Our university robotics group teaches and researches walking, and needs a small bipedal humanoid robot with a stand for bench work and fairs. We want a robot that students can carry, stop and repair themselves.

1. Volume: 40 robots a year, each with its stand.
2. Motion: 20 driven axes. It must walk, sidestep, turn, look round, squat flat-footed to the bottom and rise, and push itself up from the floor with its hands.
3. Size and mass: standing straight with arms hanging and head level, it fits a case 750 mm high, 400 mm wide and 230 mm deep inside. It weighs no more than 6.5 kg without the stand.
4. Legs: a landing puts 170 N upward on one sole.
5. Hands: each pushes a 0.2 kg payload at full reach, and bears 30 N when the robot pushes itself up. They need not grip.
6. Energy: 24 minutes of walking at a mean 100 W. Our chargers serve 14.8 V lithium packs with XT60 connectors. Packs are charged outside the robot and exchanged without tools.
7. Senses: it judges distances ahead and does all its computing on board.
8. Stop: one push with the palm cuts power to every drive, even if one switching element has failed short. The computer keeps running.
9. Power loss: the robot may sink down, but its knees must not come to rest metal on metal.
10. Stand: it takes no more than 250 x 230 mm of table, holds the robot upright when limp, lets it go without tools, and doesn't tip when the stop is pushed.
11. Environment: dry rooms, hard floors and short carpet, some dust.
12. Maker: a small precision-engineering workshop. It can't pay for moulds or press tools at this volume, and one fitter assembles each robot with hand tools.

---

**What one leg has to carry**

The case fixes the scale. I take 142 mm each for thigh and shin, and 50 mm from the ankle axes to the sole. With the neck axes 258 mm above the hips and the crown 87 mm above those, the robot stands 679 mm high.

One-legged standing sizes the hip. The hip roll axis lies 82 mm from the middle, so at the mass limit it holds 6.5 x 9.81 x 0.082 = 5.2 N m. A landing asks 170 x 0.082 = 13.9 N m. In a squat on both legs each knee holds half the weight on at most one thigh's length: 32 N x 0.142 m = 4.5 N m.

**Twenty axes, and their order in the hip**

Six axes go to each leg, three to each arm and two to the neck. The two hip pitch drives lie back to back in the pelvis. Set one behind the other they would bring the legs closer, but 48 mm cases would put their axes 48 mm apart, and a belt or gears would have to bring them back into line. The price of back to back is the 82 mm lever.

After pitch comes roll, then yaw. Yaw could come first, in the pelvis, but a drive 40 mm long would then stand above each hip and make the robot that much taller. In the thigh it uses length that is there anyway. The drawback is that a leaning thigh passes part of the roll moment into the yaw drive.

At the ankle the pitch drive hangs under the shin and the roll drive stands on the foot, with a gimbal between them. Both axes cross 50 mm above the sole. Stacking the drives would raise the ankle by about another 48 mm case.

**Drives and the gearing that settles them**

All joints use bought servo modules with encoder, driver and output bearing inside. The large one gives 3.5 N m rated and 10 peak at 270:1, too little for the roll axis. The same case with 405:1 gives 5.25 and 15 N m at 30 rpm, and goes to hip roll and knee. The medium module is treated likewise for yaw: 2.1 rated, 6 peak.

With the thigh leaning 25 degrees, a landing puts 13.9 x sin 25° = 5.9 N m on the yaw drive. That is the limit, so the controller must land on straighter legs than that.

An arm reaches 237 mm. The payload takes 0.2 x 9.81 x 0.237 = 0.5 N m, and an arm of about 0.5 kg, centred above the elbow, at most another 0.5, against 1.4 rated.

**Keeping leg moments out of the gearboxes**

A module held by its output alone would take every side blow on its small bearing. Knee, elbow, hip roll, shoulder roll, ankle and neck pitch therefore have forks: one plate on the output, the other on a 686 ball bearing opposite it. Hip pitch and yaw can't be forked, so each has a crossed roller bearing of 30 x 41 x 5 mm, good for a static 34 N m. The landing's 13.9 N m and the knee's peak of 15, at right angles to each other, make 20. Shoulder pitch has a 6805. Neck yaw carries only the head and relies on the module's own bearing.

Each clamp on the crossed roller rings stands 0.15 mm off its mounting face, so the screws press the ring, even one 0.1 mm under width. The hip pitch module floats 0.3 mm each way in its nest until the bearing has placed it.

**Forks that can be exchanged**

The knee's 15 N m reaches its bridge through two dowels 14 mm apart: 1,070 N on each if the screws slip. On 2.5 x 2.4 mm that is about 180 MPa, under the 240 MPa at which 6061-T6 yields. Two round holes on two pressed dowels would need their spacing right within microns. So one hole is round and the other a slot, 2.53 mm wide and 3.03 long, which points at it. Torque acts on the slot's flanks; spacing errors run along it.

**Metal and skins for 40 a year**

Structure is aluminium 6061-T6. Flat plates, mostly 3 mm, are laser-cut; a jig places simple holes, and fork plates with fits and slots are finished on the mill. Brackets, bearing seats and all bridges but the elbow's are milled, which asks for open pockets and inner corners that a cutter can reach. Pins and horns are turned. The shins are sawn box section, bonded and screwed to milled ends.

The covers and other plastic parts, apart from the flat face plate and the stand's base, come to 30 different shapes. Moulding would need a tool for each, so they are printed in PA12 powder, with 1.6 mm walls on most covers and screws in open wells.

**Pack, power and the stop**

The pack holds 14.8 V x 3 Ah = 44 Wh. It slides in from the front onto a fixed XT60 plug above the pelvis, and a sprung handle latches it. A rear hatch would compete with the boards, fan and switch there.

A power board carries the 20 A main fuse. Two transistors in series switch the drives, each with its own contact of the stop button, so one shorted transistor can't keep them live. Logic supply branches off before them. A bus board feeds seven fused chains. A bought computer and stereo camera do the seeing.

The button stands nearly upright behind the right shoulder. A palm's push runs down and slightly forward, and meets the table about 54 mm ahead of the hips, where the base reaches 115 mm.

**Leads through moving joints**

Within a chain, each module is plugged to the next. The arm leads pass through the hollow shoulder drives and the knee leads through the yaw drives, all in PTFE liners. The knee lead then bends beside the knee's idler ear, so it is never between shin and thigh.

**The stand**

An acetal base of 226 x 203 mm carries a slotted aluminium post and a printed cradle. The cradle's sloped boss enters a window under the pelvis, and a stainless key snaps in over the plate. Drawing the key frees the robot.

**Order of assembly and service**

The fitter bonds the shins, then builds each leg round its modules. The pelvis halves are closed with the bearing cap's screws last, driven through holes in the hip bracket. Legs, torso frame, boards and arms follow, with leads and covers as each is built. The torso's shells, the head's shells and the pack come last. Covers come off with screws, so a module can be reached without cutting a lead.

**Check against the brief**

- Volume and tooling: no moulds or press tools. Cost: not costed. That one fitter can do the press fits with hand tools is to be shown on the first robot.
- Axes: met, 20. Looking round: met, 90 degrees to each side. Walking, sidestepping and turning are to be tested.
- Squat: met in geometry, with hip 80, knee 140 and ankle 60 degrees. Knee and ankle have no travel left there. Rising takes 4.5 of 5.25 N m.
- Case: met, at 679 high, about 346 wide and about 205 deep with the hip leads' loops, against 750, 400 and 230.
- Mass: to be weighed. I budgeted 6.07 kg for robot and stand. The pieces come to an estimated 5.9 kg for the robot and 1.1 for the stand, so the budget is overrun. With only 0.6 kg left on an estimate, the 6.5 kg isn't shown; a robot over it must be lightened before release.
- Standing on one leg: hip roll has no margin at 6.5 kg. Yaw keeps within its rating only to about 23 degrees of thigh lean. The controller must still be given that limit, and a heat test must set how long hip roll may hold.
- Landing, 170 N: missed at the ends of the foot. The ankle's 10 N m covers 58 mm either side of its axis, while the toe reaches 118 and the heel 66. Hip roll holds within 88 mm. The knee's 15 N m holds only within 88 mm of the force's line, and hip pitch only within 58 mm; yaw holds to 25 degrees of lean. At these limits together hip roll, yaw, knee and ankle pitch would draw 13.8 A, and the bus board allows a leg 11. The controller therefore sets the foot down flat and keeps the force's line within 35 mm of the ankle pitch axis, 45 mm of the knee's, 58 mm of the hip pitch's and 82 mm of the hip roll's, at the price of shorter steps. The four then draw 3.7 + 1.8 + 2.0 + 2.4 = 9.9 A, which leaves ankle roll 1.1 A, enough for 16 mm to either side. Before release a walking test with force and current measured must show that it keeps to this. The stresses in the leg's plates, brackets and screws must be worked out by then too.
- Hands: payload met, at 1.0 of 1.4 N m. The 30 N is met at the elbow only briefly (3.8 N m, against 4 peak and 1.4 rated), and at the shoulder only with the hand within 133 mm of it horizontally; a push-up on outstretched arms is missed. So the robot pushes itself up with the hands planted within those 133 mm, which the arm can do, as an elbow bent 120 degrees brings the hand to 119 mm from the shoulder; how long the elbow and shoulder drives bear the load without overheating is to be tested before release. The model still lacks the programs that keep this push-up and the landing above to their limits, and holds no test results.
- Walking time: 44 / 100 = 0.44 h against 0.4, to be tested.
- Charger and pack exchange: met, with 14.8 V, an XT60 and a latch freed by hand.
- Senses and computing: fitted, to be tested.
- Stop: met in the circuit, to be tested.
- Power loss: no drive has a brake, so the robot sinks. A rubber bumper on each shin lands at about 142 degrees of knee bend with the hip yaw straight; what touches first with a limp yaw turned is to be worked out. To be tested.
- Stand: size met, 226 x 203 mm in 250 x 230, and release met with the key; the stop's push falls within the base. Holding the limp robot upright is to be tested.
- Dust: no seals are specified for the modules, so carpet use is to be tested.

design.py (build123d, millimetres) builds the pieces and their assembly, and ends with product, the parts list, where each made piece names the folder of its shop programs. Part 1 of 4:

FILE: design.py
"""Small bipedal humanoid with 20 servo axes, on its stand. It faces -y; its left is +x."""
import functools
import math
from bisect import bisect
from collections import defaultdict, namedtuple
from contextlib import contextmanager
from itertools import accumulate

from build123d import *


# ---------------------------------------------------------------- skeleton
SOLE_Z = 6                  # the soles stand on the floor of the base's pockets
ANKLE_H = 50                # sole to ankle axes
SHIN = 142                  # ankle to knee
THIGH = 142                 # knee to hip
HIP_X = 82                  # middle to hip roll axis
SHOULDER_X = 140            # middle to shoulder roll axis
SHOULDER_Z = 161            # above the hip axes
SPINE_Y = -14               # plane of the shoulder pitch axes
NECK_Y, NECK_Z = -28, 258   # where the neck's axes cross
UPPER_ARM = 110
FOREARM = 127               # elbow to the middle of the ball

# Pose on the stand, and range of each axis from the straight pose. The full flat-footed squat takes 80 at the hip, 140 at the knee
# and 60 at the ankle; at 61 the shin would lie on the toe. Each range stands alone here, but the controller links them: the hip
# pitches past 93 only with the leg splayed beside the belly (by 31 at 115), the knee bends past 125 only with the hip yaw straight,
# the ankle pitches past 55 only with its roll straight, and the neck past 48 only looking ahead; at 60 the chin lies on the chest.
# When the drives go limp, the shin's rubber bumper lands on the thigh; no lead lies between them
POSE = {"neck yaw": 0, "neck pitch": 48, "shoulder pitch": -4, "shoulder roll": 2, "elbow": 66,
        "hip pitch": 0, "hip roll": 1, "hip yaw": 0, "knee": 6, "ankle pitch": 6, "ankle roll": -1}
RIGHT_POSE = POSE | {"hip yaw": 6}
RANGE = {"neck yaw": (-90, 90), "neck pitch": (-30, 60), "shoulder pitch": (-150, 150), "shoulder roll": (-5, 100), "elbow": (0, 120),
         "hip pitch": (-30, 115), "hip roll": (-15, 40), "hip yaw": (-45, 45), "knee": (0, 140), "ankle pitch": (-35, 60), "ankle roll": (-25, 25)}

# ---------------------------------------------------------------- skins
WALL = 1.6                  # printed covers
SEAM = 0.15                 # each cover stands back so far from a seam
# torso: height above the hips, half width, front, back, fullness (back, front)
TORSO = [(42, 72, -96, 60, (3.2, 2.7)), (56, 83, -107, 66, (3.1, 2.7)), (84, 90, -119, 70, (3, 2.6)), (122, 93, -124, 72, (3, 2.5)),
         (160, 92, -118, 70, (3, 2.4)), (186, 87, -104, 63, (2.8, 2.25)), (207, 72, -81, 49, (2.5, 2.1)), (223, 50, -60, 30, (2.3, 2)),
         (231, 26, -48, 6, (2, 2))]
CHEST = [(-84, 36), (-99, 56), (-112, 84), (-117, 122), (-111, 160), (-97, 186), (-76, 207), (-61, 224)]     # the flat band down the front: y, z
TORSO_MID = -20                                 # its widest line
HUB_FLAT_X, HUB_HOLE = 87, 82                   # flat and opening round each shoulder hub
HUB_NOTCH = (30, 48.5, 4)                       # in that opening's rim: angle above the front, reach from the axis, width
ARCH = (50, 37, 129, 21)                        # half width below and above, height, corner radius
ARCH_BLEND = 2.5                                # round its lip
NECK_HOLE = (28, -54, 20)                       # half width, front, back
# head, from the neck pitch axis: y, half width, underside, top, fullness
HEAD = [(-94, 70, 23, 76, 3.4), (-74, 72, 22, 81, 3.8), (-38, 71, 25, 87, 4.4), (0, 67, 29, 87, 4.6), (38, 61, 35, 81, 4.6)]
HEAD_END, HEAD_MID = (14, "flat"), 55
BEZEL_Y, HEAD_SPLIT = -72, 51                   # the head's two seams
HEAD_PANEL = (-80, -27.5)                       # from and to y
EYE_X, EYE_D, EYE_Z = 30, 17, 50
THIGH_W, THIGH_D, THIGH_R = 64, 72, 14          # section of the thigh and knee covers
YAW_SEAM, YAW_GAP = 44, 1.5                     # above the knee
THIGH_TOP, THIGH_NOTCH = -41, -58               # below the hip; the inner flank is lower, to pass the pelvis
THIGH_PANEL = (22, -60, 10, -73, 1.2)           # the step in each flank: half width and height of its shoulder and its foot, depth
EAR_R, EAR_Y = 20, 39                           # the thigh covers' raised ears
KNEE_EAR_R, KNEE_BROW = 27, 24
KNEE_RIM = 26                                   # below and behind, the ears' rims stand back for the knee's lead
KNEE_CAP_Y, KNEE_CAP_R, KNEE_CAP_W = -34, 34, 39
ARM_W, ARM_D, ARM_R = 57, 46, 6                 # section of the upper arm covers
ARM_SEAM, ARM_BROW, ARM_TOP = -32, 35, 25       # below the shoulder, above the elbow, above the shoulder
ARM_SPLIT = -8
ELBOW_EAR_R, ELBOW_EAR_X = 22.5, 33
YOKE_R, YOKE_Y, YOKE_BACK = 21, 32, 42          # shoulder yoke covers: radius, front, back
HUB = (77.8, 100, 39.5, 36)                     # hub cover: from and to x, radius at each
FOOT_W, TOE_Y, HEEL_Y, TOE_TOP = 62, -118, 66, 29
ANKLE_COVER_T = 3.5
BALL_D, ROD_D, ROD_WALL = 34, 12, 1
SOCKET_D, SOCKET_TIP, SOCKET_L = 39, 20, 22     # the forearm's cone

# ---------------------------------------------------------------- bought servo modules
# Square case with chamfered edges, front face at z = 0. The output stands proud by gap, with a pilot, three screws
# and one dowel on a circle. Tapped holes lie at the face's corners and in the flanks; the back has a 686 bearing seat.
# Two bus sockets lie in a flank and two in the back: Micro-Fit+ (13 A a contact) in the legs, Nano-Fit (6 A) above them
Plug = namedtuple("Plug", "name socket x rating")
MICRO_FIT = Plug("Micro-Fit 1x4", (13.3, 4.3, 6.2), 7.3, {"amps": 13, "mm2": 1.35})
NANO_FIT = Plug("Nano-Fit 1x4", (11.4, 4.4, 6.2), 6.9, {})
Module = namedtuple("Module", "name side length gap output circle pilot m corner flank grams rated peak rpm ratio amps plug")
LARGE = Module("Large", 48, 40, 4, 32, 24, 12, 3, 17.5, (17, 10), 165, 3.5, 10, 45, 270, 4, MICRO_FIT)
MEDIUM = Module("Medium", 44, 40, 2, 24, 18, 10, 2.5, 17, (12, 7), 90, 1.4, 4, 50, 270, 1.8, NANO_FIT)
SMALL = Module("Small", 36, 32, 2, 24, 18, 10, 2.5, 14, (10, 5), 55, 0.5, 1.5, 55, 210, 0.8, NANO_FIT)
# Hip roll, knee and hip yaw carry the body on one leg, so they have the same cases and motors behind half as much gearing again.
STRONG = LARGE._replace(name="Strong", rated=5.25, peak=15, rpm=30, ratio=405)
YAW = MEDIUM._replace(name="Yaw", rated=2.1, peak=6, rpm=33, ratio=405, plug=MICRO_FIT)
EDGE, SHAFT_BORE, OUTPUT_IN, THREAD_DEPTH = 4, 7, 6, 7
SOCKET_IN, SOCKET_WELL, SOCKET_SUNK = 5, 7, 4.2             # each socket lies in a well with room for the plug's latch
PILOT_H, PLAY, LEAD_IN = 2, 0.04, 0.3                       # a pilot's height, its clearance on diameter, chamfers

# ---------------------------------------------------------------- frame
PLATE, BRIDGE = 3, 6                                        # plates, and those that are tapped in their edges
IDLER = (6, 8.2, 13, 5)                                     # bearing 686: bore, between the rings, outside, width
SUPPORT = (25, 28.8, 37, 7)                                 # bearing 6805
ROLLER = (30, 35, 41, 5)                                    # crossed roller bearing at hip pitch and yaw: seat H7, journal h6, rings up to 0.1 under width
CLAMP_GAP = 0.15                                            # each ring's clamp stands so far off what it is screwed to, so its screws press the ring
ROLLER_SHOULDER, ROLLER_LIP, ROLLER_LIP_T = 33, 37, 1.5     # what bears on its inner and its outer ring
DOWEL_D, DOWEL_L, DOWEL_IN = 2.5, 8, 5                      # m6, pressed so far into a bridge
SLOT_W, SLOT_RUN = DOWEL_D + 0.03, 0.5                      # a dowel's slot: its width, and the way between the centres of its ends
KNEE_PINS, YOKE_PINS, HEAD_PINS, GIMBAL_PINS = (-7, 7), (-7, 7), (-3, 3), (0,)      # dowels in each end of a bridge
THIGH_PINS, THIGH_PIN_Z = (-18, 18), 3.5                    # short dowels in the yaw housing's flanks, so far from the module's face
DOWELS = {"Dowel": DOWEL_L, "Short dowel": 6}               # their lengths; in a fork each stands out by a plate's thickness
SHIM, LUG_LEAD_IN = (3, 6, 0.5), 0.5                        # behind a cross bracket's loose lugs; picked from 0.3 to 0.7 to suit the module
SCREW_WAY = 5.8                                             # the bearing cap's screws pass through the hip bracket
TONGUE, TONGUE_W, TONGUE_TIE = 43, 8, 37                    # the hip bracket's tongue, to which the leg's lead is tied
HOUSING_W, HOUSING_D, HOUSING_T, HOUSING_HOLE = 52, 48, 9, 22.5
SEAT_GRIP = 0.01                                            # the 6805's seat is N7, its journal m5
HOUSING_BORE, HEEL_BORE = 33, 10.5                          # inside the bearings' shoulders
HORN_TOP, HORN_FLANGE = HOUSING_T + 1.5, 28
HORN_BORE = SHAFT_BORE - 0.1                                # grips the lead's liner
PILOT_DEPTH = PILOT_H + 0.5
YAW_SEAT = HOUSING_T - ROLLER_LIP_T                         # from the yaw module's face to the far side of its bearing
YAW_RING, YAW_BOSS = YAW_SEAT - ROLLER[3], HORN_TOP - YAW_SEAT
JOURNAL_L = ROLLER[3] - CLAMP_GAP
YAW_CIRCLE, YAW_NEST, YAW_SKIRT = 23, 26.5, 1               # six screws hold the knee bridge on the yaw horn
OUTPUT_ROOM, IDLER_BOSS, PLUG_ROOM = LARGE.output + 2, 14, 7.5
LEG_FORK = LARGE.length / 2 + LARGE.gap                     # half the room between a fork's plates
ARM_FORK = MEDIUM.length / 2 + MEDIUM.gap
NECK_FORK = SMALL.length / 2 + SMALL.gap
POCKET = 5                                                  # a module sits so deep in a pelvis plate or toe upright
PELVIS_X, PELVIS_Y, PELVIS_LOW, PELVIS_HOLE = LARGE.length + 0.5, 34, -29, 29
FLOOR_Z, FLOOR_T, FLOOR_X, FLOOR_FRONT, FLOOR_BACK = 39, 4, 44, -89, 33
DECK = FLOOR_Z + FLOOR_T
BAR_X, BAR_W, BAR_H, BAR_HOLE = 49, 10, 8, 10
FRAME_Y = HOUSING_D / 2
PITCH_FACE = 68                                             # front face of the shoulder pitch modules
TOP_Z, TOP_HOLE = 211, 25                                   # underside of the torso's top plate
HIP_REACH, NECK_REACH = HIP_X - PELVIS_X - LARGE.gap - CLAMP_GAP, NECK_Z - TOP_Z - SMALL.gap       # from a bracket's foot to the axis that crosses it
KNEE_BRIDGE, ELBOW_BRIDGE, HEAD_BRIDGE = 37, 32, 27         # from the joint's axis to the fork's bridge
KNEE_BRIDGE_W = 32
KNEE_HOLE, ARM_HOLE, HEAD_HOLE = 12, 12, 8                  # half the pitch of the screws in a bridge's edge
YAW_FACE = KNEE_BRIDGE + BRIDGE + HORN_TOP - THIGH
SPACER_X, SPACER_Z, SPACER_D = 8, -44.5, 6                  # beside the yaw module's hollow shaft, on the leg's outer side
KNEE_CHANNEL, KNEE_TIE = (4.2, 4.4), (13, -13)              # width and depth of the lead's way in the knee bridge, and the hole for its tie
BUMPER, BUMPER_Z = (16, 30, 2), -51                         # on the back of the shin, below the knee
STRUT_W, STRUT_D, STRUT_WALL, STRUT_R = 20, 15, 1.5, 2
SHIN_PLATE, SPIGOT, SPIGOT_BORE, STRUT_HOLES = 4, 20, 8, (4, 16)
SHIN_WING = (14.2, 22, 19)                                  # a shin end's inner wings: from and to y, and their reach, short of the knee's lead
BOND = 0.2                                                  # epoxy on each side of a spigot, which takes up the tube's tolerance
STRUT_L = SHIN - LARGE.side - 2 * SHIN_PLATE
GIMBAL_X, GIMBAL_Y, GIMBAL_H, GIMBAL_HOLE = 29, 48, 13, 8.5     # inner half sizes, half height
ROLL_FACE = -GIMBAL_Y - BRIDGE - LARGE.gap
HEEL_FACE = GIMBAL_Y + BRIDGE + MEDIUM.gap
PAD_T, SHOE_T = 1, 2.4
SOLE_TOP = -ANKLE_H + PAD_T + SHOE_T + PLATE
TOE_HOLE, HEEL_HOLE, HEEL_T, HEEL_RELIEF = 19, 9, 7, IDLER[3] + 0.6
STUB_D, STUB_L, STUB_HOLE = 35, 22, 11                      # forearm stub: flange, length, cross screw
STUB_STEM = ROD_D - 2 * (ROD_WALL + BOND)
ROD_L, BALL_HOLE = FOREARM - MEDIUM.side / 2 - PLATE + 6, 4

# Where the covers are screwed on
SHELL_SCREWS = [(60, 178), (63, 50)]
SHELL_TIE = (71, 198)
SHELL_LAP = (85.5, SPINE_Y - 5, 109)            # under each shoulder, the front shell is screwed to a tongue of the rear one
THIGH_SCREW, KNEE_SCREW, YOKE_SCREW = (22, -58), (10, 23), (10.5, -27)
EAR_SCREW = -11
ARM_SCREWS = [(10, -66), (10, -86)]
ARM_LAPS = {1: (9, -68), -1: (-17, -61.5)}      # the seam screws of the outer and the inner arm cover
CAP_SCREWS = (5, -21)
SHOE_SCREWS = [(22, -92), (22, 42)]
HEAD_SCREWS = [(63, -38), (48, 14)]
BEZEL_SCREW, HEAD_SEAT = (47, 58), (5, 9)
BEZEL_POST, BEZEL_RIB = 10, 20                              # width of the lower shell's posts, and reach of their ribs
BEZEL_LIP, BEZEL_LIP_T, BEZEL_PLAY = 5, 1.4, 0.3            # the bezel's lip inside both shells
BEZEL_PEG, PEG_D = (26, -63, 76), 4                         # the upper shell's pegs, and the underside of the tongues that they enter
LINER_SCREW = (48, 85)
ANKLE_SCREWS = [(-34, 9), (-34, -9)]

# ---------------------------------------------------------------- bay and electrics
BAY_W, BAY_H, BAY_FRONT, BAY_BACK = 77, 70, -86, 30.2
BATTERY = (76, 31, 68)                                      # four 18650 cells abreast, their board and socket behind them
BATTERY_Y, BATTERY_Z = BAY_BACK - 0.2 - BATTERY[1], DECK + 1.2
RUNNER, GUIDE_PLAY = 5, 0.15                                # what the pack slides on and between
HANDLE_W, HANDLE_H, HANDLE_POST, HANDLE_SCREW = 16, 7, 6.5, 18.5     # the pack's spring arm; its screws lie between the cells
LATCH_Y, LATCH_RAMP = BAY_FRONT + 4, 8                      # its barb, and the window in the bay's roof
CATCH_Y, CATCH_TOP, CATCH_T = -109, ARCH[2] - 0.6, 3.2      # the loop on its end, under the arch
CATCH_SCREW = (4.5, BAY_FRONT - 0.5 - HANDLE_POST / 2)
XT60, XT60_Z = (15.5, 8.2), 103                             # XT60E plug, blind-mated in the bay's back wall
XT60_FLANGE, XT60_HOLE, XT60_SEAT = (34, 16, 1.8), 12.5, 6.5
BOARD, BOARD_HOLE, BOARD_Z, BOARD_T = (65, 56), (29, 24.5), 171, 1.6    # computer and power board
BUS_BOARD, BUS_HOLE, BUS_Y, BUS_Z = (80, 48), (36.5, 20.5), 37, 70
SHORT_POST, LONG_POST, STUD = 6, 40, 4                      # standoffs
PANEL, PANEL_HOLE, PANEL_T, PANEL_Z = (98, 46), (45, 13), 2, 136
PANEL_Y = SPINE_Y + FRAME_Y + PLATE + LONG_POST
BUTTON = (-31, -5)
# The stop button stands nearly upright in a well behind the right shoulder, so a palm's push goes down into the stand's base.
# A guard behind it, 5 lower than its head, meets the floor first in a backward fall
STOP_AT, STOP_TILT, STOP_SEAT, STOP_WALL = (-44, 40, 194), 80, 24, 3
STOP_WELL, STOP_SLOPE = 40, 10                              # the well's diameter, and the height of its sloped foot
STOP_GUARD, STOP_GUARD_T = 22, 2.6
STOP_D, STOP_COLLAR, STOP_HEAD, STOP_RISE, STOP_DEEP, STOP_TABS = 16, 20, 30, 27, 28, (6.7, 4.4, 6)
FAN, FAN_T, FAN_PITCH, FAN_BORE, FAN_HUB = 40, 10, 32, 37.4, 21
CLIP_BORE, CLIP_REACH, CLIP_T, CLIP_TAB = 3.5, 6, 1, 2      # P-clips
CLIPS = {"Cable clip": CLIP_BORE, "Leg cable clip": 4}      # their bores
SOLE_CLIP, NECK_CLIP, FLOOR_TIE, HEAD_TIE = -46, 12, 35, 14     # where leads are held
HIP_TIE = -5
LINER_TIES, LINER_TIE_Z = (-21, 21, 28, 35), 107
CAMERA, CAMERA_HOLE, CAMERA_Y = (80, 18), (16, 6), -78

# ---------------------------------------------------------------- stand
BASE_W, BASE_FRONT, BASE_BACK, BASE_T, BASE_RIB, BASE_LIP = 226, -115, 88, 18, 47, 6
POST, POST_TOP, POST_PORT = 20, 299, 4.2
FOOT_HUB, FOOT_H, FOOT_SPAN, FOOT_SCREW = 28, 52, 36, 27
CRADLE_W, CRADLE_D, CRADLE_T, CRADLE_HUB, CRADLE_LOW, CRADLE_SCREW = 94, 84, 13, 36, 250, 264
TIE_WINDOW = (34, 23, 8)                                    # half sizes and corner radius of the pelvis tie's window
BOSS_PLAY, BOSS_H, BOSS_SLOPE = 0.3, 4.5, 4                 # the cradle's boss in it, and its sloped part above the tie
KEY_W, KEY_T, KEY_PRONG, KEY_BARB, KEY_PLAY = 14, 2, 2.4, 0.7, 0.2  # the key that lies over the tie


# ---------------------------------------------------------------- smooth bodies
def section(x, y0, y1, z0, z1, n, mid, slope, side):
    """The outline across X at x: y0 to y1 wide at height mid, z0 to z1 high. n: 2 an ellipse, 3 full, 6 nearly square; (above, below) if they differ. Both halves lean in from mid by slope, the draft."""
    y, half, edges = (y0 + y1) / 2, (y1 - y0) / 2, []
    for high, power in zip((z1 - mid, z0 - mid), n if isinstance(n, tuple) else (n, n)):
        if abs(high) < 1e-6:
            edges.append(Edge.make_line((x, y1, mid), (x, y0, mid)))
            continue
        lean = min(slope * abs(high), 0.6 * half)
        turns = [k * math.pi / 400 for k in range(401)]
        rise = [abs(math.sin(t)) ** (2 / power) if 0 < k < 400 else 0 for k, t in enumerate(turns)]
        fine = [Vector(x, y + (half - lean * r) * math.copysign(abs(math.cos(t)) ** (2 / power), math.cos(t)), mid + high * r) for t, r in zip(turns, rise)]
        run = [0, *accumulate((b - a).length for a, b in zip(fine, fine[1:]))]
        spots = [(bisect(run, s := run[-1] * k / 12) - 1, s) for k in range(1, 12)]
        points = [fine[0], *(fine[i] + (fine[i + 1] - fine[i]) * ((s - run[i]) / (run[i + 1] - run[i])) for i, s in spots), fine[-1]]
        ways = [Vector(0, -lean, way * high).normalized() * (run[-1] / 12) for way in (1, -1)]
        edges.append(Edge.make_spline(points, ways, parameters=list(range(13)), scale=False))
    return Wire([edges[side < 0], Edge.make_line((x, y0, mid), (x, y1, mid))] if side else edges)


def rounded(s, depth, how):
    """Rows that close the end s over depth: a "dome", a barrel about "y" or "z" (which narrows at its tip, for draft), or "flat" with an edge of that radius."""
    x, y0, y1, z0, z1, n, mid = s
    y, out = (y0 + y1) / 2, []
    for f in (0.12, 0.2, 0.3, 0.4, 0.5, 0.6, 0.7, 0.8, 0.87, 0.93, 0.97, 0.99, 1):
        fy, fz = {"dome": (f, f), "y": (1, f), "z": (f, 1 - (1 - f) ** 4 * 1.3), "flat": (1, 1)}[how]
        edge = abs(depth) * (1 - f) * (how == "flat")
        out.append((x + depth * (1 - math.sqrt(1 - f * f)), y + (y0 - y) * fy + edge, y + (y1 - y) * fy - edge, mid + (z0 - mid) * fz + edge, mid + (z1 - mid) * fz - edge, n, mid))
    return out


def even(rows):
    """Rows at even steps, on curves that pass through the given ones and never overshoot them: a loft through uneven sections bulges."""
    flat = [(*r[:5], *(r[5] if isinstance(r[5], tuple) else (r[5], r[5])), r[6]) for r in rows]
    steps = [math.hypot(b[0] - a[0], max(abs(v - u) for u, v in zip(a[1:5], b[1:5]))) for a, b in zip(flat, flat[1:])]
    rates = [[(v - u) / h for u, v in zip(a, b)] for a, b, h in zip(flat, flat[1:], steps)]
    slopes = [rates[0], *([2 * p * q / (p + q) if p * q > 0 else 0 for p, q in zip(a, b)] for a, b in zip(rates, rates[1:])), rates[-1]]
    out, count = [], min(max(round(sum(steps) / 15), 20), 40)
    for i in range(count):
        s, k = i * sum(steps) / (count - 1), 0
        while k < len(steps) - 1 and s > steps[k]:
            s, k = s - steps[k], k + 1
        t, h = s / steps[k], steps[k]
        r = [(1 + 2 * t) * (1 - t) ** 2 * a + t * (1 - t) ** 2 * h * p + t * t * (3 - 2 * t) * b + t * t * (t - 1) * h * q for a, b, p, q in zip(flat[k], flat[k + 1], slopes[k], slopes[k + 1])]
        out.append((*r[:5], (r[5], r[6]), r[7]))
    return out


def laid(rows, wall, start, end, past):
    rows = [(*r[:5], r[5] if len(r) > 5 else 2.5, r[6] if len(r) > 6 else (r[3] + r[4]) / 2) for r in rows]
    if wall:
        slope = lambda k, i: (rows[min(k + 1, len(rows) - 1)][i] - rows[max(k - 1, 0)][i]) / (rows[min(k + 1, len(rows) - 1)][0] - rows[max(k - 1, 0)][0])
        rows = [(r[0], *(r[i] + wall * math.hypot(1, slope(k, i)) * (1 if i % 2 else -1) for i in range(1, 5)), *r[5:]) for k, r in enumerate(rows)]
    for way, how in ((1, start), (-1, end)):
        first, rest = (rows[0], rows[1:]) if way > 0 else (rows[-1], rows[-2::-1])
        first = (first[0] + way * (wall if how else -past * bool(wall)), *first[1:])
        rows = ((rounded(first, way * max(how[0] - wall, 1), how[1]) if how else [first]) + rest)[::way]
    return even(rows)


def body(rows, wall=0.0, start=None, end=None, side=0, past=1.0, draft=1.5, at=Plane.XY):
    """A smooth solid along X through rows (x, y0, y1, z0, z1, n, mid); n and mid may be left off; mid = z0 (a flat bottom) is for solid bodies with square or dome ends only.
    start, end: (depth, "dome", "y", "z" or "flat") closes that end inside the first or last x, round or with an edge radius, and the next row lies further in than depth; None cuts it square and leaves it open.
    With wall: the room inside, which runs past an open end. side: 1 or -1 gives only what lies above or below mid; a room then reaches 1 past it, so that a half shell is the one less the other. at: where X, Y and Z lie."""
    rows = [(*r[:6], r[6] - side * bool(wall)) for r in laid(rows, wall, start, end, past)]
    near = [(rows[max(k - 1, 0)], rows[min(k + 1, len(rows) - 1)]) for k in range(len(rows))]
    steep = [min(math.hypot(1, max(abs(b[1] - a[1]), abs(b[2] - a[2])) / (b[0] - a[0])), 4) for a, b in near]
    return Solid.make_loft([at * section(*r, math.tan(math.radians(draft)) * s, side) for r, s in zip(rows, steep)])


# ---------------------------------------------------------------- features
X, Y, Z = Vector(1, 0, 0), Vector(0, 1, 0), Vector(0, 0, 1)
CUT, KEEP = Mode.SUBTRACT, Mode.INTERSECT
BOTH = (1, -1)
FAR = 400
UPRIGHT = Plane(origin=(0, 0, 0), x_dir=Z, z_dir=Y)         # rows run up z, across x, and deep in y
LENGTHWISE = Plane(origin=(0, 0, 0), x_dir=Y, z_dir=Z)      # rows run along y, across x, and high in z


def frame(origin=(0, 0, 0), z=Z, y=None):
    """A place whose z and y axes point the given ways."""
    y = y if y is not None else (Y if abs(z.Z) > 0.9 else Z)
    return Location(Plane(origin=origin, x_dir=y.cross(z), z_dir=z))


def grid(a, b):
    return [(i * a, j * b) for i in BOTH for j in BOTH]


def block(x0, x1, y0, y1, z0, z1):
    (x0, x1), (y0, y1), (z0, z1) = sorted((x0, x1)), sorted((y0, y1)), sorted((z0, z1))
    return Solid.make_box(x1 - x0, y1 - y0, z1 - z0, Plane(origin=(x0, y0, z0)))


def rod(at, way, d, length):
    return Solid.make_cylinder(d / 2, length, Plane(origin=at, z_dir=way))


def outline(*corners):
    """A face through corners (u, v) or (u, v, radius)."""
    points, edges, ends = [Vector(*c[:2]) for c in corners], [], []
    for k, (p, c) in enumerate(zip(points, corners)):
        if len(c) < 3 or not c[2]:
            ends.append((p, None, p))
            continue
        a, b = (points[k - 1] - p).normalized(), (points[(k + 1) % len(points)] - p).normalized()
        half = math.acos(a.dot(b)) / 2
        run = c[2] / math.tan(half)
        ends.append((p + a * run, p + (a + b).normalized() * (c[2] / math.sin(half) - c[2]), p + b * run))
    for (start, middle, end), following in zip(ends, ends[1:] + ends[:1]):
        if middle is not None:
            edges.append(Edge.make_three_point_arc(start, middle, end))
        if (following[0] - end).length > 1e-6:
            edges.append(Edge.make_line(end, following[0]))
    face = Face(Wire(edges))
    return face if face.normal_at().Z > 0 else -face


def symmetric(*half):
    """The outline whose right half has these corners, from below upward."""
    return outline(*half, *[(-c[0], *c[1:]) for c in reversed(half) if c[0]])


def oblong(u0, u1, v0, v1, r=0):
    return outline((u0, v0, r), (u1, v0, r), (u1, v1, r), (u0, v1, r))


def round_end(half, v, r):
    """The corner that closes two flanks, from (+-half, v), in an arc of radius r about the origin."""
    lean = math.atan2(half, abs(v)) - math.asin(r / math.hypot(half, v))
    return (0, -math.copysign(r / math.sin(lean), v), r)


def prism(face, axis, a, b):
    """The face drawn out from a to b along an axis; its (u, v) are (y, z), (x, z) or (x, y)."""
    plane, way = {"x": (Plane.YZ.offset(a), X), "y": (Plane.XZ.offset(-a), Y), "z": (Plane.XY.offset(a), Z)}[axis]
    return Solid.extrude(plane * face, way * (b - a))


def softened(solid, way, r):
    """The solid with the rim of its end face rounded."""
    return solid.fillet(r, solid.faces().sort_by(Axis((0, 0, 0), way))[-1].edges())


def turned(*corners):
    """A body of revolution about z through corners (radius, z)."""
    return Solid.revolve(Plane.XZ * outline(*corners), 360, Axis.Z)


# A hole starts at "at" and runs "along". kind: plain, tap, ream, slot. sink: the diameter of its countersink or lead-in;
# recess: the length of the counterbore before it. screw and use say which screw goes in, and what for. way: a slot's long direction.
Hole = namedtuple("Hole", "at along d depth kind blind sink recess head screw use way", defaults=(False, 0, 0, 0, None, None, None))
PITCH = {2.5: 0.45, 3: 0.5, 4: 0.7, 5: 0.8}
CLEARANCE = {2.2: 2.5, 2.5: 2.9, 3: 3.4, 4: 4.5, 5: 5.5}
HEAD_ROOM = {2.2: 5, 2.5: 5.2, 3: 6.2, 4: 8, 5: 10}
SINK = 2.24                 # ISO 10642 head, in diameters


def screw_size(name):
    return [float(v) for v in name.split()[-1].lstrip("M").split("x")]


def seats(screw, use, points, along, depth, recess=0):
    """Clearance holes for a screw, from the face on which its head bears."""
    m = screw_size(screw)[0]
    return [Hole(Vector(p), along, CLEARANCE[m], depth, "plain", False, SINK * m * screw.startswith("Countersunk"), recess, HEAD_ROOM[m], screw, use) for p in points]


def tapped(m, points, along, through=0, depth=0):
    return [Hole(Vector(p), along, m, through or depth or 2 * m + 1, "tap", not through) for p in points]


def reamed(d, points, along, depth):
    return [Hole(Vector(p), along, d, depth, "ream", sink=d + 2 * LEAD_IN) for p in points]


def dowel_seat(dowel, at, along):
    """The blind, reamed hole that such a dowel is pressed into."""
    return Hole(Vector(at), along, DOWEL_D, DOWELS[dowel] - PLATE + 0.8, "ream", True, DOWEL_D + 2 * LEAD_IN, screw=dowel, use="dowel")


def dowel_slot(at, way, depth):
    """For the second of two fits that place a piece. It points at the first, so their distance may vary while its flanks take the torque."""
    return [Hole(Vector(at), Z, SLOT_W, depth, "slot", sink=SLOT_W + 2 * LEAD_IN, way=way)]


def plain(d, points, along, depth, blind=False):
    return [Hole(Vector(p), along, d, depth, "plain", blind) for p in points]


def pilots(points, along, depth=7):
    """For 2.2 mm thread-forming screws in nylon."""
    return plain(1.8, points, along, depth, blind=True)


def drill_depth(h):
    """How deep a hole has the drill's full diameter."""
    return h.depth + (3 * PITCH[h.d] if h.kind == "tap" and h.blind else 0)


def slot_cutter(h):
    with BuildPart() as p:
        with BuildSketch():
            SlotCenterToCenter(SLOT_RUN, h.sink)
        extrude(amount=LEAD_IN, taper=45)
        with BuildSketch():
            SlotCenterToCenter(SLOT_RUN, h.d)
        extrude(amount=h.depth)
    return Plane(origin=h.at, x_dir=h.way, z_dir=h.along) * p.part


def cutter(h):
    if h.kind == "slot":
        return slot_cutter(h)
    r, core = h.d / 2, (h.d - PITCH[h.d] if h.kind == "tap" else h.d) / 2
    mouth = [(h.sink / 2, 0), (r, h.sink / 2 - r)] if h.sink else [(r, 0)]
    well = [(h.head / 2, -h.recess), (h.head / 2, 0)] if h.recess else []
    end = [(core, h.depth), (core, drill_depth(h)), (0, drill_depth(h) + 0.6 * core)] if h.blind else [(0, h.depth)]
    return Plane(origin=h.at, z_dir=h.along) * turned((0, -h.recess), *well, *mouth, (r, h.depth), *end)


def drilled(builder, holes):
    """The built piece with its holes. It keeps their list, and its shape before them, for the screws and the machines."""
    part = builder.part.cut(*map(cutter, holes)) if holes else builder.part
    part = Part(Compound(part.solids()).wrapped)
    part.holes, part.blank = holes, builder.part
    return part


def output_circle(module, z):
    """The three screws of a module's output, then its dowel."""
    return [(module.circle / 2 * math.cos(math.radians(a)), module.circle / 2 * math.sin(math.radians(a)), z) for a in (30, 150, 270, 90)]


def bored(at, way, d, depth):
    """A seat with its lead-in."""
    return Plane(origin=at, z_dir=way) * turned((0, 0), (d / 2 + LEAD_IN, 0), (d / 2, LEAD_IN), (d / 2, depth), (0, depth))


def spigot_end(d, length):
    """A spigot on z = 0, with its lead-in there."""
    return turned((0, 0), (d / 2 - LEAD_IN, 0), (d / 2, LEAD_IN), (d / 2, length), (0, length))


def output_holes(module, screw, thick, recess=0, hidden=False):
    """What a piece needs whose face z = 0 is bolted to an output: pilot bore, dowel hole and screw seats."""
    *bolts, dowel = output_circle(module, thick - recess)
    holes = seats(screw, "output", bolts, -Z, thick - recess, recess)
    holes += [] if hidden else reamed(module.pilot, [(0, 0, 0)], Z, thick)
    return holes + [h._replace(depth=2 * PILOT_H, blind=True) if thick > BRIDGE else h for h in reamed(module.m, [(*dowel[:2], 0)], Z, thick)]


def pair(u, v, z):
    return [(s * u, v, z) for s in BOTH]


# ---------------------------------------------------------------- outer bodies; with a wall, the room inside them
@functools.cache
def torso_skin(wall=0.0):
    return body([(z, -w, w, front, back, n, TORSO_MID) for z, w, front, back, n in TORSO], wall, draft=0, at=UPRIGHT)


@functools.cache
def head_skin(wall=0.0):
    return body([(y, -w, w, low, top, n, HEAD_MID) for y, w, low, top, n in HEAD], wall, end=HEAD_END, draft=0, at=LENGTHWISE)


def face_outline(inset, y):
    _, w, low, top, n = HEAD[0]
    return Face(LENGTHWISE * section(y, inset - w, w - inset, low + inset, top - inset, n, HEAD_MID, 0, 0))


def thigh_section(wall):
    return oblong(-THIGH_W / 2 + wall, THIGH_W / 2 - wall, -THIGH_D / 2 + wall, THIGH_D / 2 - wall, THIGH_R - wall)


@functools.cache
def thigh_skin(wall=0.0):
    """About the hip: a sleeve with a stepped scoop in each flank, and a round-topped ear before and behind the hip box."""
    low, past, r = YAW_SEAM - THIGH + YAW_GAP / 2, bool(wall), EAR_R - wall
    wide, shoulder, narrow, foot, step = THIGH_PANEL
    panel = prism(symmetric((narrow + wall / 2, foot - wall, 5 + wall), (wide + wall, shoulder - wall / 2, 5 + wall), (wide + wall, 0)), "x", -FAR, FAR)
    with BuildPart() as p:
        add(prism(thigh_section(wall), "z", low - past, THIGH_TOP + past))
        for s in BOTH:
            flank = THIGH_W / 2 - wall
            scoop = outline((s * (flank - 4.5), THIGH_TOP + 2), (s * (flank - 2.4), THIGH_TOP - 19, 8), (s * (flank + 0.5), THIGH_TOP - 29), (s * (flank + 0.5), THIGH_TOP + 2))
            add(prism(scoop, "y", -FAR, FAR), mode=CUT)
            floor = flank - step
            sunk = outline((s * (floor - 4.5), THIGH_TOP + 2), (s * (floor - 2.4), THIGH_TOP - 19, 8), (s * floor, foot - 3), (s * FAR, foot - 3), (s * FAR, THIGH_TOP + 2))
            add(prism(sunk, "y", -FAR, FAR) & panel, mode=CUT)
            ear = softened(prism(symmetric((r, low + 4), (r, r, r)), "y", s * (LEG_FORK + 0.5 - past), s * (EAR_Y - wall)), s * Y, 8 - wall)
            run_out = outline((s * (EAR_Y + 1 - wall), THIGH_TOP - 18), (s * (THIGH_D / 2 - 1 - wall), low + 3), (s * FAR, low + 3))
            add(ear.cut(prism(run_out, "x", -FAR, FAR)))
    return p.part


@functools.cache
def knee_skin(wall=0.0):
    """About the knee: the thigh's section runs on into a round ear on each side."""
    d, r, top = THIGH_D / 2 + 3 - wall, KNEE_EAR_R - wall, YAW_SEAM - YAW_GAP / 2 + bool(wall)
    profile = symmetric((r + 2.5, -r, r), (r + 2.5, KNEE_BROW - 14, 10 + wall), (d, KNEE_BROW + 2, 14 - wall), (d, top))
    solid = prism(profile, "x", wall - THIGH_W / 2, THIGH_W / 2 - wall)
    rims = [e for f in solid.faces().filter_by(Axis.X) for e in f.edges() if e.center().Z < top - 1]
    return solid.fillet(8 - wall, rims) & prism(thigh_section(wall), "z", -FAR, FAR)


@functools.cache
def arm_skin(wall=0.0):
    """About the shoulder: a sleeve, with a long rounded cheek down its outer side to the elbow."""
    w, d, r, past = ARM_W / 2 - wall, ARM_D / 2 - wall, ELBOW_EAR_R - wall, bool(wall)
    with BuildPart() as p:
        add(prism(oblong(-w, w, -d, d, ARM_R - wall), "z", 14 - UPPER_ARM - past, ARM_SEAM - SEAM + past))
        cheek = softened(prism(symmetric((r, -UPPER_ARM - r, r), (r, ARM_SEAM - 2)), "x", ARM_FORK - 2 - past, ELBOW_EAR_X - wall), X, 8 - wall)
        run_out = outline((w - 1, ARM_SEAM - 1), (ELBOW_EAR_X - wall + 1, ARM_SEAM - 28), (FAR, ARM_SEAM - 1))
        add(cheek.cut(prism(run_out, "y", -FAR, FAR)))
    return p.part


def foot_plan(inset):
    w = FOOT_W / 2 - inset
    return symmetric((w, TOE_Y + inset, 17 - inset), (w, HEEL_Y - inset, 12 - inset))


@functools.cache
def toe_skin(wall=0.0):
    return softened(prism(foot_plan(wall), "z", PAD_T - ANKLE_H + SHOE_T * bool(wall), TOE_TOP - wall), Z, 14 - wall)


# ---------------------------------------------------------------- pieces that the joints share
def housing(bore, waist, gap=0):
    """The outline and holes of a housing on a medium module's face, between two plates."""
    w, d = HOUSING_W / 2, HOUSING_D / 2
    lower = [(7, -waist, 8), (13, -d, 3), (w, -d, 1), (w, 9 - d, 3), (waist, 15 - d, 8)]
    plan = symmetric(*lower, *[(u, -v, r) for u, v, r in reversed(lower)]) - Face(Wire.make_circle(bore / 2))
    return plan, (seats("Cap screw M2.5x12", "module", [(*c, HOUSING_T - 3) for c in grid(MEDIUM.corner, MEDIUM.corner)], -Z, HOUSING_T - 3 - gap, recess=3)
                  + [h for s in BOTH for h in tapped(3, pair(HOUSING_HOLE, s * d, HOUSING_T / 2), -s * Y)])


def make_bearing_housing():
    """Bolted to a shoulder pitch module's face, with the seat for a 6805."""
    plan, holes = housing(HOUSING_BORE, SUPPORT[2] / 2 + 2.5)
    with BuildPart() as p:
        extrude(plan, amount=HOUSING_T)
        add(bored((0, 0, HOUSING_T), -Z, SUPPORT[2] - SEAT_GRIP, SUPPORT[3]), mode=CUT)
    return drilled(p, holes)


def make_yaw_housing():
    """Its lip clamps the bearing's outer ring, through the yaw ring, on the hip yaw module's face, which the housing itself doesn't touch.
    It is the thigh fork's bridge: dowels place both plates and take the roll and yaw torques."""
    plan, holes = housing(ROLLER_LIP, ROLLER[2] / 2 + 2.5, CLAMP_GAP)
    with BuildPart() as p:
        extrude(Pos(0, 0, CLAMP_GAP) * plan, amount=HOUSING_T - CLAMP_GAP)
        add(bored((0, 0, CLAMP_GAP), Z, ROLLER[2], YAW_SEAT - CLAMP_GAP), mode=CUT)
    return drilled(p, holes + [dowel_seat("Short dowel", (u, s * HOUSING_D / 2, THIGH_PIN_Z), -s * Y) for s in BOTH for u in THIGH_PINS])


def make_yaw_ring():
    return drilled(flat(Face(Wire.make_circle(ROLLER[2] / 2 - PLAY)), YAW_RING, Face(Wire.make_circle(ROLLER_LIP / 2))), [])


def yaw_circle(z):
    return [(YAW_CIRCLE / 2 * math.cos(k * math.pi / 3), YAW_CIRCLE / 2 * math.sin(k * math.pi / 3), z) for k in range(6)]


def make_yaw_horn():
    """The knee bridge clamps the bearing's inner ring on its flange, so the module's output gives torque only."""
    journal, flange, pilot, seat, c = ROLLER[0] / 2, ROLLER_SHOULDER / 2, (MEDIUM.pilot - PLAY) / 2, MEDIUM.pilot / 2, LEAD_IN
    low, end, top, nest = MEDIUM.gap, YAW_RING + JOURNAL_L, YAW_SEAT + PILOT_H, YAW_NEST / 2
    with BuildPart() as p:
        add(turned((seat + c, low), (nest, low), (nest, low - YAW_SKIRT), (flange, low - YAW_SKIRT), (flange, YAW_RING), (journal, YAW_RING), (journal, end - c),
                   (journal - c, end), (pilot, end), (pilot, top - c), (pilot - c, top), (HORN_BORE / 2, top), (HORN_BORE / 2, low + PILOT_DEPTH),
                   (seat, low + PILOT_DEPTH), (seat, low + c)))
    *bolts, dowel = output_circle(MEDIUM, end)
    return drilled(p, seats("Countersunk screw M2.5x10", "output", bolts, -Z, end - low) + reamed(DOWEL_D, [dowel], -Z, end - low) + tapped(3, yaw_circle(end), -Z, end - low))


def make_horn():
    """Carries a medium output through its support bearing, and repeats its pilot."""
    journal, pilot, c = (SUPPORT[0] + SEAT_GRIP) / 2, (MEDIUM.pilot - PLAY) / 2, LEAD_IN
    low, top, seat = MEDIUM.gap, HORN_TOP + PILOT_H, MEDIUM.pilot / 2
    with BuildPart() as p:
        add(turned((seat + c, low), (journal - c, low), (journal, low + c), (journal, HOUSING_T), (HORN_FLANGE / 2, HOUSING_T), (HORN_FLANGE / 2, HORN_TOP), (pilot, HORN_TOP),
                   (pilot, top - c), (pilot - c, top), (HORN_BORE / 2, top), (HORN_BORE / 2, low + PILOT_DEPTH), (seat, low + PILOT_DEPTH), (seat, low + c)))
    *bolts, dowel = output_circle(MEDIUM, low)
    return drilled(p, plain(CLEARANCE[MEDIUM.m], bolts, Z, HORN_TOP - low) + reamed(MEDIUM.m, [dowel], Z, HORN_TOP - low))


PIN_D, PIN_COLLAR, PIN_FLANGE, PIN_FLANGE_T, PIN_PILOT = IDLER[0] + 0.005, 7.8, 13, 1.5, PLATE - 0.4      # the journal is k5


def idler_pin(gap):
    """A screw draws its flange against a fork's plate at z > 0. The 686 is pressed on up to the collar, and floats in its H7 seat."""
    r, c, end = PIN_D / 2, LEAD_IN, -gap - IDLER[3]
    collar, flange, pilot = PIN_COLLAR / 2, PIN_FLANGE / 2, (IDLER[0] - PLAY) / 2
    with BuildPart() as p:
        add(turned((0, end), (r - c, end), (r, end + c), (r, -gap), (collar, -gap), (collar, -PIN_FLANGE_T), (flange, -PIN_FLANGE_T), (flange, 0),
                   (pilot, 0), (pilot, PIN_PILOT - c), (pilot - c, PIN_PILOT), (0, PIN_PILOT)))
    return drilled(p, tapped(4, [(0, 0, PIN_PILOT)], -Z, PIN_PILOT - end))


def make_long_idler_pin():
    return idler_pin(LARGE.gap)


def make_short_idler_pin():
    return idler_pin(MEDIUM.gap)


def idler_hole(thick=PLATE):
    return reamed(IDLER[0], [(0, 0, 0)], Z, thick)


def flat(face, thick, *windows):
    """A plate on z = 0."""
    with BuildPart() as p:
        with BuildSketch():
            add(face)
            for window in windows:
                add(window, mode=CUT)
        extrude(amount=thick)
    return p


def edge_holes(m, half, pitch, pins=()):
    """Two tapped holes in each end of a bridge, and those of the dowels that locate the fork's plates and take their torque."""
    dowels = [dowel_seat("Dowel", (s * half, v, BRIDGE / 2), -s * X) for s in BOTH for v in pins]
    return [h for s in BOTH for h in tapped(m, [(s * half, t * pitch, BRIDGE / 2) for t in BOTH], -s * X)] + dowels


def dowel_holes(pins, v):
    """In a fork's plate, a hole and a slot for its bridge's two dowels."""
    first, second = [(u, v, 0) for u in pins]
    return reamed(DOWEL_D, [first], Z, PLATE) + dowel_slot(second, X, PLATE)


def bracket_sizes(module, reach):
    """Underside and top of the web, the inner faces of the lugs on each side, half width, a lug's width, and the top of its step."""
    web, half = reach - module.side / 2, module.length / 2
    return web - 4, web, {-1: -half, 1: half + SHIM[2]}, module.corner + 1.5 * module.m, 3 * module.m, reach - module.output / 2 - 3


def cross_bracket(module, reach):
    """Bolted to one module's output, it holds the next by the corners of both faces, with its axis along x at z = reach.
    The lugs at -x place the module; those at +x stand clear of it, and are shimmed."""
    under, web, inner, wide, lug, step = bracket_sizes(module, reach)
    top, c = reach - module.corner + lug / 2, LUG_LEAD_IN
    solids = [rod((0, 0, 0), Z, module.output + 1, web), block(inner[-1] - PLATE, inner[1] + PLATE, -wide, wide, under, web)]
    for i, j in grid(1, 1):
        face, back = inner[i], inner[i] + i * PLATE
        solids.append(prism(outline((face, web), (back, web), (back, top), (face + i * c, top), (face, top - c)), "y", j * wide, j * (wide - lug)))
        solids.append(block(face, back, j * PLUG_ROOM, j * wide, web, step))
    screw = f"Countersunk screw M{module.m:g}x8"
    return solids, [h for i, j in grid(1, 1) for h in seats(screw, "shimmed" if i > 0 else "module", [(inner[i] + i * PLATE, j * module.corner, reach - module.corner)], -i * X, PLATE)]


def tie_bridge(at, up, along):
    """A small arch that a cable tie passes under."""
    return frame(at, up, along) * block(-2, 2, -5, 5, -0.5, 4).cut(block(-2, 2, -2.5, 2.5, 0, 2))


def module_seat():
    """Countersunk holes for a large module's face at z = 0."""
    return seats("Countersunk screw M3x8", "module", [(*c, PLATE) for c in grid(LARGE.corner, LARGE.corner)], -Z, PLATE)


# ---------------------------------------------------------------- pelvis and torso frame
PELVIS_MID = (PLATE - POCKET) / 2
PELVIS_SCREWS = grid(PELVIS_X + PELVIS_MID, PELVIS_HOLE)
NEST = LARGE.side / 2 + 0.1
HIP_NEST = LARGE.side / 2 + 0.3     # a hip pitch module floats in its nest until the hip bracket has centred it on the bearing
PELVIS_WINDOW = oblong(-23, 23, NEST + 3.5, FLOOR_Z - 3.5, 3.5)
PELVIS_NEST, PELVIS_POCKET = oblong(-HIP_NEST, HIP_NEST, -HIP_NEST, HIP_NEST, 3.5), oblong(2.5 - PELVIS_Y, PELVIS_Y - 2.5, -12.5, 16.5, 3.5)
CAP_SIDE, CAP_SEAT, CAP_RECESS = 45, LARGE.gap - PLATE + ROLLER[3] - CLAMP_GAP, 3.5
CAP_T = CAP_SEAT + ROLLER_LIP_T


def make_pelvis_plate():
    """Its raised ring bears the hip bearing's outer ring and centres the cap."""
    with BuildPart() as p:
        add(prism(oblong(-PELVIS_Y, PELVIS_Y, PELVIS_LOW, FLOOR_Z, 1), "z", -POCKET, PLATE))
        add(rod((0, 0, 0), Z, ROLLER[2] - PLAY, LARGE.gap))
        add([prism(pocket, "z", -POCKET, 0) for pocket in (PELVIS_NEST, PELVIS_POCKET)], mode=CUT)
        add(rod((0, 0, 0), Z, ROLLER_LIP, LARGE.gap), mode=CUT)
        add(prism(PELVIS_WINDOW, "z", -POCKET, PLATE), mode=CUT)
    spare = tapped(3, [(PELVIS_Y, v, PELVIS_MID) for v in (-16, 20)], -X, depth=5) + tapped(3, [(-PELVIS_Y, v, PELVIS_MID) for v in (-16, 20)], X, depth=5)
    return drilled(p, plain(CLEARANCE[3], [(*c, PLATE) for c in grid(LARGE.corner, LARGE.corner)], -Z, PLATE)
                   + tapped(3, pair(PELVIS_HOLE, FLOOR_Z, PELVIS_MID), -Y) + tapped(3, pair(PELVIS_HOLE, PELVIS_LOW, PELVIS_MID), Y) + spare)


def make_hip_bearing_cap():
    """The module's four screws draw its lip onto the bearing, which takes the leg's moment off the module"""
    with BuildPart() as p:
        with BuildSketch():
            RectangleRounded(CAP_SIDE, CAP_SIDE, CAP_SIDE / 2 - LARGE.corner)
            Circle(ROLLER_LIP / 2, mode=CUT)
        extrude(amount=CAP_T)
        add(bored((0, 0, 0), Z, ROLLER[2], CAP_SEAT), mode=CUT)
    return drilled(p, seats("Cap screw M3x12", "module", [(*c, CAP_T - CAP_RECESS) for c in grid(LARGE.corner, LARGE.corner)], -Z, CAP_T - CAP_RECESS, CAP_RECESS))


TIE_X = PELVIS_X + PLATE + 0.5

def tie_window(inset=0):
    x, y, r = (v - inset for v in TIE_WINDOW)
    return oblong(-x, x, -y, y, r)


def make_pelvis_tie():
    p = flat(oblong(-TIE_X, TIE_X, -PELVIS_Y, PELVIS_Y, 2), PLATE, tie_window())
    return drilled(p, seats("Countersunk screw M3x8", "pelvis", [(*c, 0) for c in PELVIS_SCREWS], Z, PLATE))


def make_bay_floor():
    wing, front, back = BAR_X + BAR_W / 2, SPINE_Y - FRAME_Y - PLATE, SPINE_Y + FRAME_Y + PLATE
    plan = symmetric((FLOOR_X, FLOOR_FRONT, 1), (FLOOR_X, front, 2), (wing, front, 2), (wing, back, 2), (FLOOR_X, back, 2), (FLOOR_X, FLOOR_BACK + 8, 2),
                     (FLOOR_TIE - 8, FLOOR_BACK + 8, 2), (FLOOR_TIE - 8, FLOOR_BACK + 1, 2))
    slots = [oblong(x - 6.5, x + 6.5, y0, y1, 3) for x in (-28.5, -9.5, 9.5, 28.5) for y0, y1 in ((-81, -44), (-37, -11))]
    p = flat(plan, FLOOR_T, *slots, oblong(-35, 35, -6, 27, 3), *[oblong(s * FLOOR_TIE - 4, s * FLOOR_TIE + 4, FLOOR_BACK + 1.5, FLOOR_BACK + 5, 1) for s in BOTH])
    return drilled(p, seats("Countersunk screw M3x10", "pelvis", [(*c, FLOOR_T) for c in PELVIS_SCREWS], -Z, FLOOR_T)
                   + tapped(3, [(x, SPINE_Y + y, FLOOR_T) for x, y in grid(BAR_X, BAR_HOLE)], -Z, FLOOR_T))


def make_frame_bar():
    with BuildPart() as p:
        Box(BAR_W, 2 * FRAME_Y, BAR_H)
    return drilled(p, seats("Cap screw M3x12", "floor", [(0, s * BAR_HOLE, BAR_H / 2) for s in BOTH], -Z, BAR_H)
                   + [h for s in BOTH for h in tapped(3, [(0, s * FRAME_Y, 0)], -s * Y)])


def make_frame_plate():
    """The torso's front and rear plate: a portal over the bay, which carries both shoulders and the neck."""
    portal, leg, wing, top = BAY_W / 2 + WALL + 0.5, BAR_X + BAR_W / 2, PITCH_FACE + HOUSING_T, TOP_Z + BRIDGE
    roof, notch, ear = DECK + BAY_H + WALL + 0.5, SMALL.side / 2 + 1, HOUSING_W / 2 + 1
    shape = symmetric((portal, roof, 1), (portal, DECK), (66.5, DECK, 2), (66.5, DECK + 11, 3), (leg, DECK + 18, 6), (leg, roof - 4, 10), (wing, SHOULDER_Z - ear, 2),
                      (wing, SHOULDER_Z + ear, 2), (TOP_HOLE + 5, top + 1, 2), (notch, top + 1), (notch, TOP_Z - SMALL.length - 2, 3))
    lightening = [outline((s * 30, 155, 4), (s * 52, 155, 4), (s * 52, 124, 3), (s * 68, 146, 4), (s * 68, 171, 4), (s * 52, 172, 4), (s * 50, 192, 4), (s * 37, 201, 3), (s * 36, 189, 4), (s * 30, 186, 4)) for s in BOTH]
    lightening += [oblong(*sorted((s * 27, s * 40)), roof + 6, 142, 3) for s in BOTH]
    p = flat(shape, PLATE, oblong(-23, 23, roof + 6, 170, 6), *lightening)
    posts = [(x, BOARD_Z + z, PLATE) for x, z in grid(*BOARD_HOLE)]
    others = [(x, PANEL_Z + z, PLATE) for x, z in grid(*PANEL_HOLE)] + [q for c in (*SHELL_SCREWS, LINER_SCREW) for q in pair(*c, PLATE)]
    shoulders = [(x, SHOULDER_Z + z, PLATE) for x, z in grid(PITCH_FACE + HOUSING_T / 2, HOUSING_HOLE)]
    return drilled(p, seats("Button screw M3x8", "bars", pair(BAR_X, DECK + BAR_H / 2, PLATE), -Z, PLATE) + seats("Button screw M3x8", "shoulders", shoulders, -Z, PLATE)
                   + seats("Button screw M3x8", "neck", pair(TOP_HOLE, TOP_Z + BRIDGE / 2, PLATE), -Z, PLATE) + tapped(2.5, posts, -Z, PLATE) + tapped(3, others, -Z, PLATE))


def make_top_plate():
    """About the neck's yaw axis. Its rear bar takes the clips of the neck's leads."""
    front, back, nose, wide = SPINE_Y - FRAME_Y - NECK_Y, SPINE_Y + FRAME_Y - NECK_Y, SMALL.side / 2, TOP_HOLE + 4
    p = flat(symmetric((nose, -nose, 3), (nose, front), (wide, front, 1), (wide, back, 1)), BRIDGE, Face(Wire.make_circle(SMALL.output / 2 + 2)), oblong(-19, 19, 20, back - 4, 3))
    return drilled(p, seats("Countersunk screw M2.5x12", "module", [(*c, BRIDGE) for c in grid(SMALL.corner, SMALL.corner)], -Z, BRIDGE)
                   + tapped(3, pair(TOP_HOLE, front, BRIDGE / 2), Y) + tapped(3, pair(TOP_HOLE, back, BRIDGE / 2), -Y) + tapped(3, pair(NECK_CLIP, back, BRIDGE / 2), -Y, 4))


def make_back_panel():
    """Fan grille and main switch."""
    chord = lambda v: math.sqrt((FAN_BORE / 2) ** 2 - (abs(v) + 1) ** 2)
    grille = [oblong(-chord(v), chord(v), v - 1.5, v + 1.5, 1.5) for v in range(-15, 16, 5)]
    p = flat(oblong(-PANEL[0] / 2, PANEL[0] / 2, -PANEL[1] / 2, PANEL[1] / 2, 6), PANEL_T, *grille, Pos(*BUTTON) * Face(Wire.make_circle(6.1)))
    return drilled(p, seats("Button screw M3x6", "posts", [(*c, PANEL_T) for c in grid(*PANEL_HOLE)], -Z, PANEL_T)
                   + seats("Button screw M3x16", "fan", [(*c, PANEL_T) for c in grid(FAN_PITCH / 2, FAN_PITCH / 2)], -Z, PANEL_T))


def make_bay_liner():
    """The pack slides in on two runners and is centred on its plug by tapered ribs; its handle's barb springs into the window in the roof."""
    guide = BATTERY[0] / 2 + GUIDE_PLAY
    w, top, face = BAY_W / 2, DECK + BAY_H, SPINE_Y - FRAME_Y - PLATE
    bosses = [(x, BUS_Y, BUS_Z + z) for x, z in grid(*BUS_HOLE)]
    with BuildPart() as p:
        add(block(-w - WALL, w + WALL, BAY_FRONT, BAY_BACK + WALL, DECK, top + WALL))
        add(block(-XT60_FLANGE[0] / 2, XT60_FLANGE[0] / 2, BAY_BACK, BAY_BACK + XT60_SEAT, XT60_Z - XT60[1] / 2 - 2, XT60_Z + XT60[1] / 2 + 2))
        add([rod(b, -Y, 6, BUS_Y - BAY_BACK) for b in bosses])
        add([tie_bridge((x, BAY_BACK + WALL, LINER_TIE_Z), Y, Z) for x in LINER_TIES])
        add(prism(oblong(-LINER_SCREW[0] - 5, LINER_SCREW[0] + 5, LINER_SCREW[1] - 9, LINER_SCREW[1] + 9, 4), "y", face - 3, face))
        add(prism(symmetric((w + WALL, DECK + 8), (w + 13, DECK + 24, 5), (w + 8, ARCH[2] + 6, 12)), "y", BAY_FRONT, BAY_FRONT + 1.2))      # the apron behind the arch
        add(block(-w, w, -FAR, BAY_BACK, 0, top), mode=CUT)
        add(prism(outline((BATTERY_Y + 1, DECK), (BAY_BACK, DECK), (BAY_BACK, BATTERY_Z), (BATTERY_Y + 3, BATTERY_Z)), "x", -w, w))     # a shelf keeps the cells off the screws
        for s in BOTH:
            add(prism(outline((BAY_FRONT, DECK), (BAY_BACK, DECK), (BAY_BACK, BATTERY_Z), (BAY_FRONT + 4, BATTERY_Z)), "x", s * (w - RUNNER), s * w))
            rib = outline((s * w, BATTERY_Y - 6), (s * guide, BATTERY_Y + 10), (s * guide, BAY_BACK), (s * w, BAY_BACK))
            add([prism(rib, "z", z, z + 6) for z in (DECK + 8, top - 18)])
        add(block(-HANDLE_W / 2 - 1, HANDLE_W / 2 + 1, LATCH_Y, LATCH_Y + LATCH_RAMP, top, top + WALL), mode=CUT)
        add(block(-XT60[0] / 2 - 0.4, XT60[0] / 2 + 0.4, 0, FAR, XT60_Z - XT60[1] / 2 - 0.4, XT60_Z + XT60[1] / 2 + 0.4), mode=CUT)
        add([block(-FAR, FAR, y, y + 2.5, top - 9, top - 1.5) for y in range(-34, 4, 5)], mode=CUT)     # ribbed vents
        add(prism(oblong(-78, -74, DECK + 26, DECK + 48, 1.9), "x", -FAR, FAR), mode=CUT)               # strap slots
        add(prism(oblong(-70, -30, DECK + 19, DECK + 41, 1), "x", -w - 0.5, 0), mode=CUT)               # recess for the type label
    return drilled(p, seats("Button screw M3x6", "frame", [(s * LINER_SCREW[0], face - 3, LINER_SCREW[1]) for s in BOTH], Y, 3) + pilots(bosses, -Y, 5.4)
                   + pilots([(s * XT60_HOLE, BAY_BACK + XT60_SEAT, XT60_Z) for s in BOTH], -Y, 5))


def make_pack_handle():
    """A spring arm from the pack's face to the bay's mouth, in line with the plug. 3 N down on the loop, or a pull on it, frees the barb"""
    w, top, tip, seat = HANDLE_W / 2, BATTERY_Z + BATTERY[2], CATCH_SCREW[1] - HANDLE_POST / 2, CATCH_TOP - CATCH_T
    post, barb, root = tip + HANDLE_POST, DECK + BAY_H + 2, BATTERY_Y - PLATE
    arm = outline((tip, top - HANDLE_H, 4), (root, top - HANDLE_H), (root, top), (LATCH_Y + LATCH_RAMP, top), (LATCH_Y + 1, barb), (LATCH_Y, barb), (LATCH_Y, top),
                  (post, top, 0.5), (post, seat), (tip, seat))
    with BuildPart() as p:
        add(prism(arm, "x", -w, w))
        add(prism(oblong(-HANDLE_SCREW - 4.5, HANDLE_SCREW + 4.5, XT60_Z - 2, top, 3), "y", root, BATTERY_Y))
        add(prism(oblong(WALL - w, w - WALL, LATCH_Y + LATCH_RAMP + 2, root - 2, 2), "z", top - HANDLE_H + WALL, top), mode=CUT)
    return drilled(p, seats("Button screw M3x8", "pack", pair(HANDLE_SCREW, root, top - HANDLE_H + 1), Y, PLATE) + pilots(pair(*CATCH_SCREW, seat), -Z, 9))


def make_bay_catch():
    """The loop at the top of the bay's arch: one finger, hooked behind it, unlatches the pack and draws it out."""
    under = CATCH_TOP - CATCH_T
    with BuildPart() as p:
        add(prism(symmetric((7.5, under - 7, 3), (9, under), (9, CATCH_TOP)), "y", CATCH_Y, CATCH_Y + PLATE))
        add(prism(oblong(-5, 5, under - 4.5, under - 0.2, 1), "y", CATCH_Y, CATCH_Y + PLATE), mode=CUT)
        add(block(-HANDLE_W / 2, HANDLE_W / 2, CATCH_Y, CATCH_SCREW[1] + HANDLE_POST / 2, under, CATCH_TOP))
    return drilled(p, seats("Tapping screw 2.2x9.5", "handle", pair(*CATCH_SCREW, under + WALL), -Z, WALL, recess=CATCH_T - WALL))


def chest(wall):
    """All that lies before the chest's flat band."""
    line = [Vector(y + wall, z - wall * (z - 120) / 100) for y, z in CHEST]
    corners = [line[-1], Vector(-FAR, line[-1].Y), Vector(-FAR, line[0].Y), line[0]]
    return prism(Face(Wire([Edge.make_spline(line), *(Edge.make_line(a, b) for a, b in zip(corners, corners[1:]))])), "x", -FAR, FAR)


STOP_PLACE = frame(STOP_AT, Y.rotate(Axis.X, STOP_TILT))


def stop_well(wall=0):
    """Round the stop button; with a wall, its outside."""
    return turned((0, -wall), (STOP_SEAT / 2 + wall / 2, -wall), (STOP_WELL / 2 + wall, STOP_SLOPE - wall / 3), (STOP_WELL / 2 + wall, 50), (0, 50))
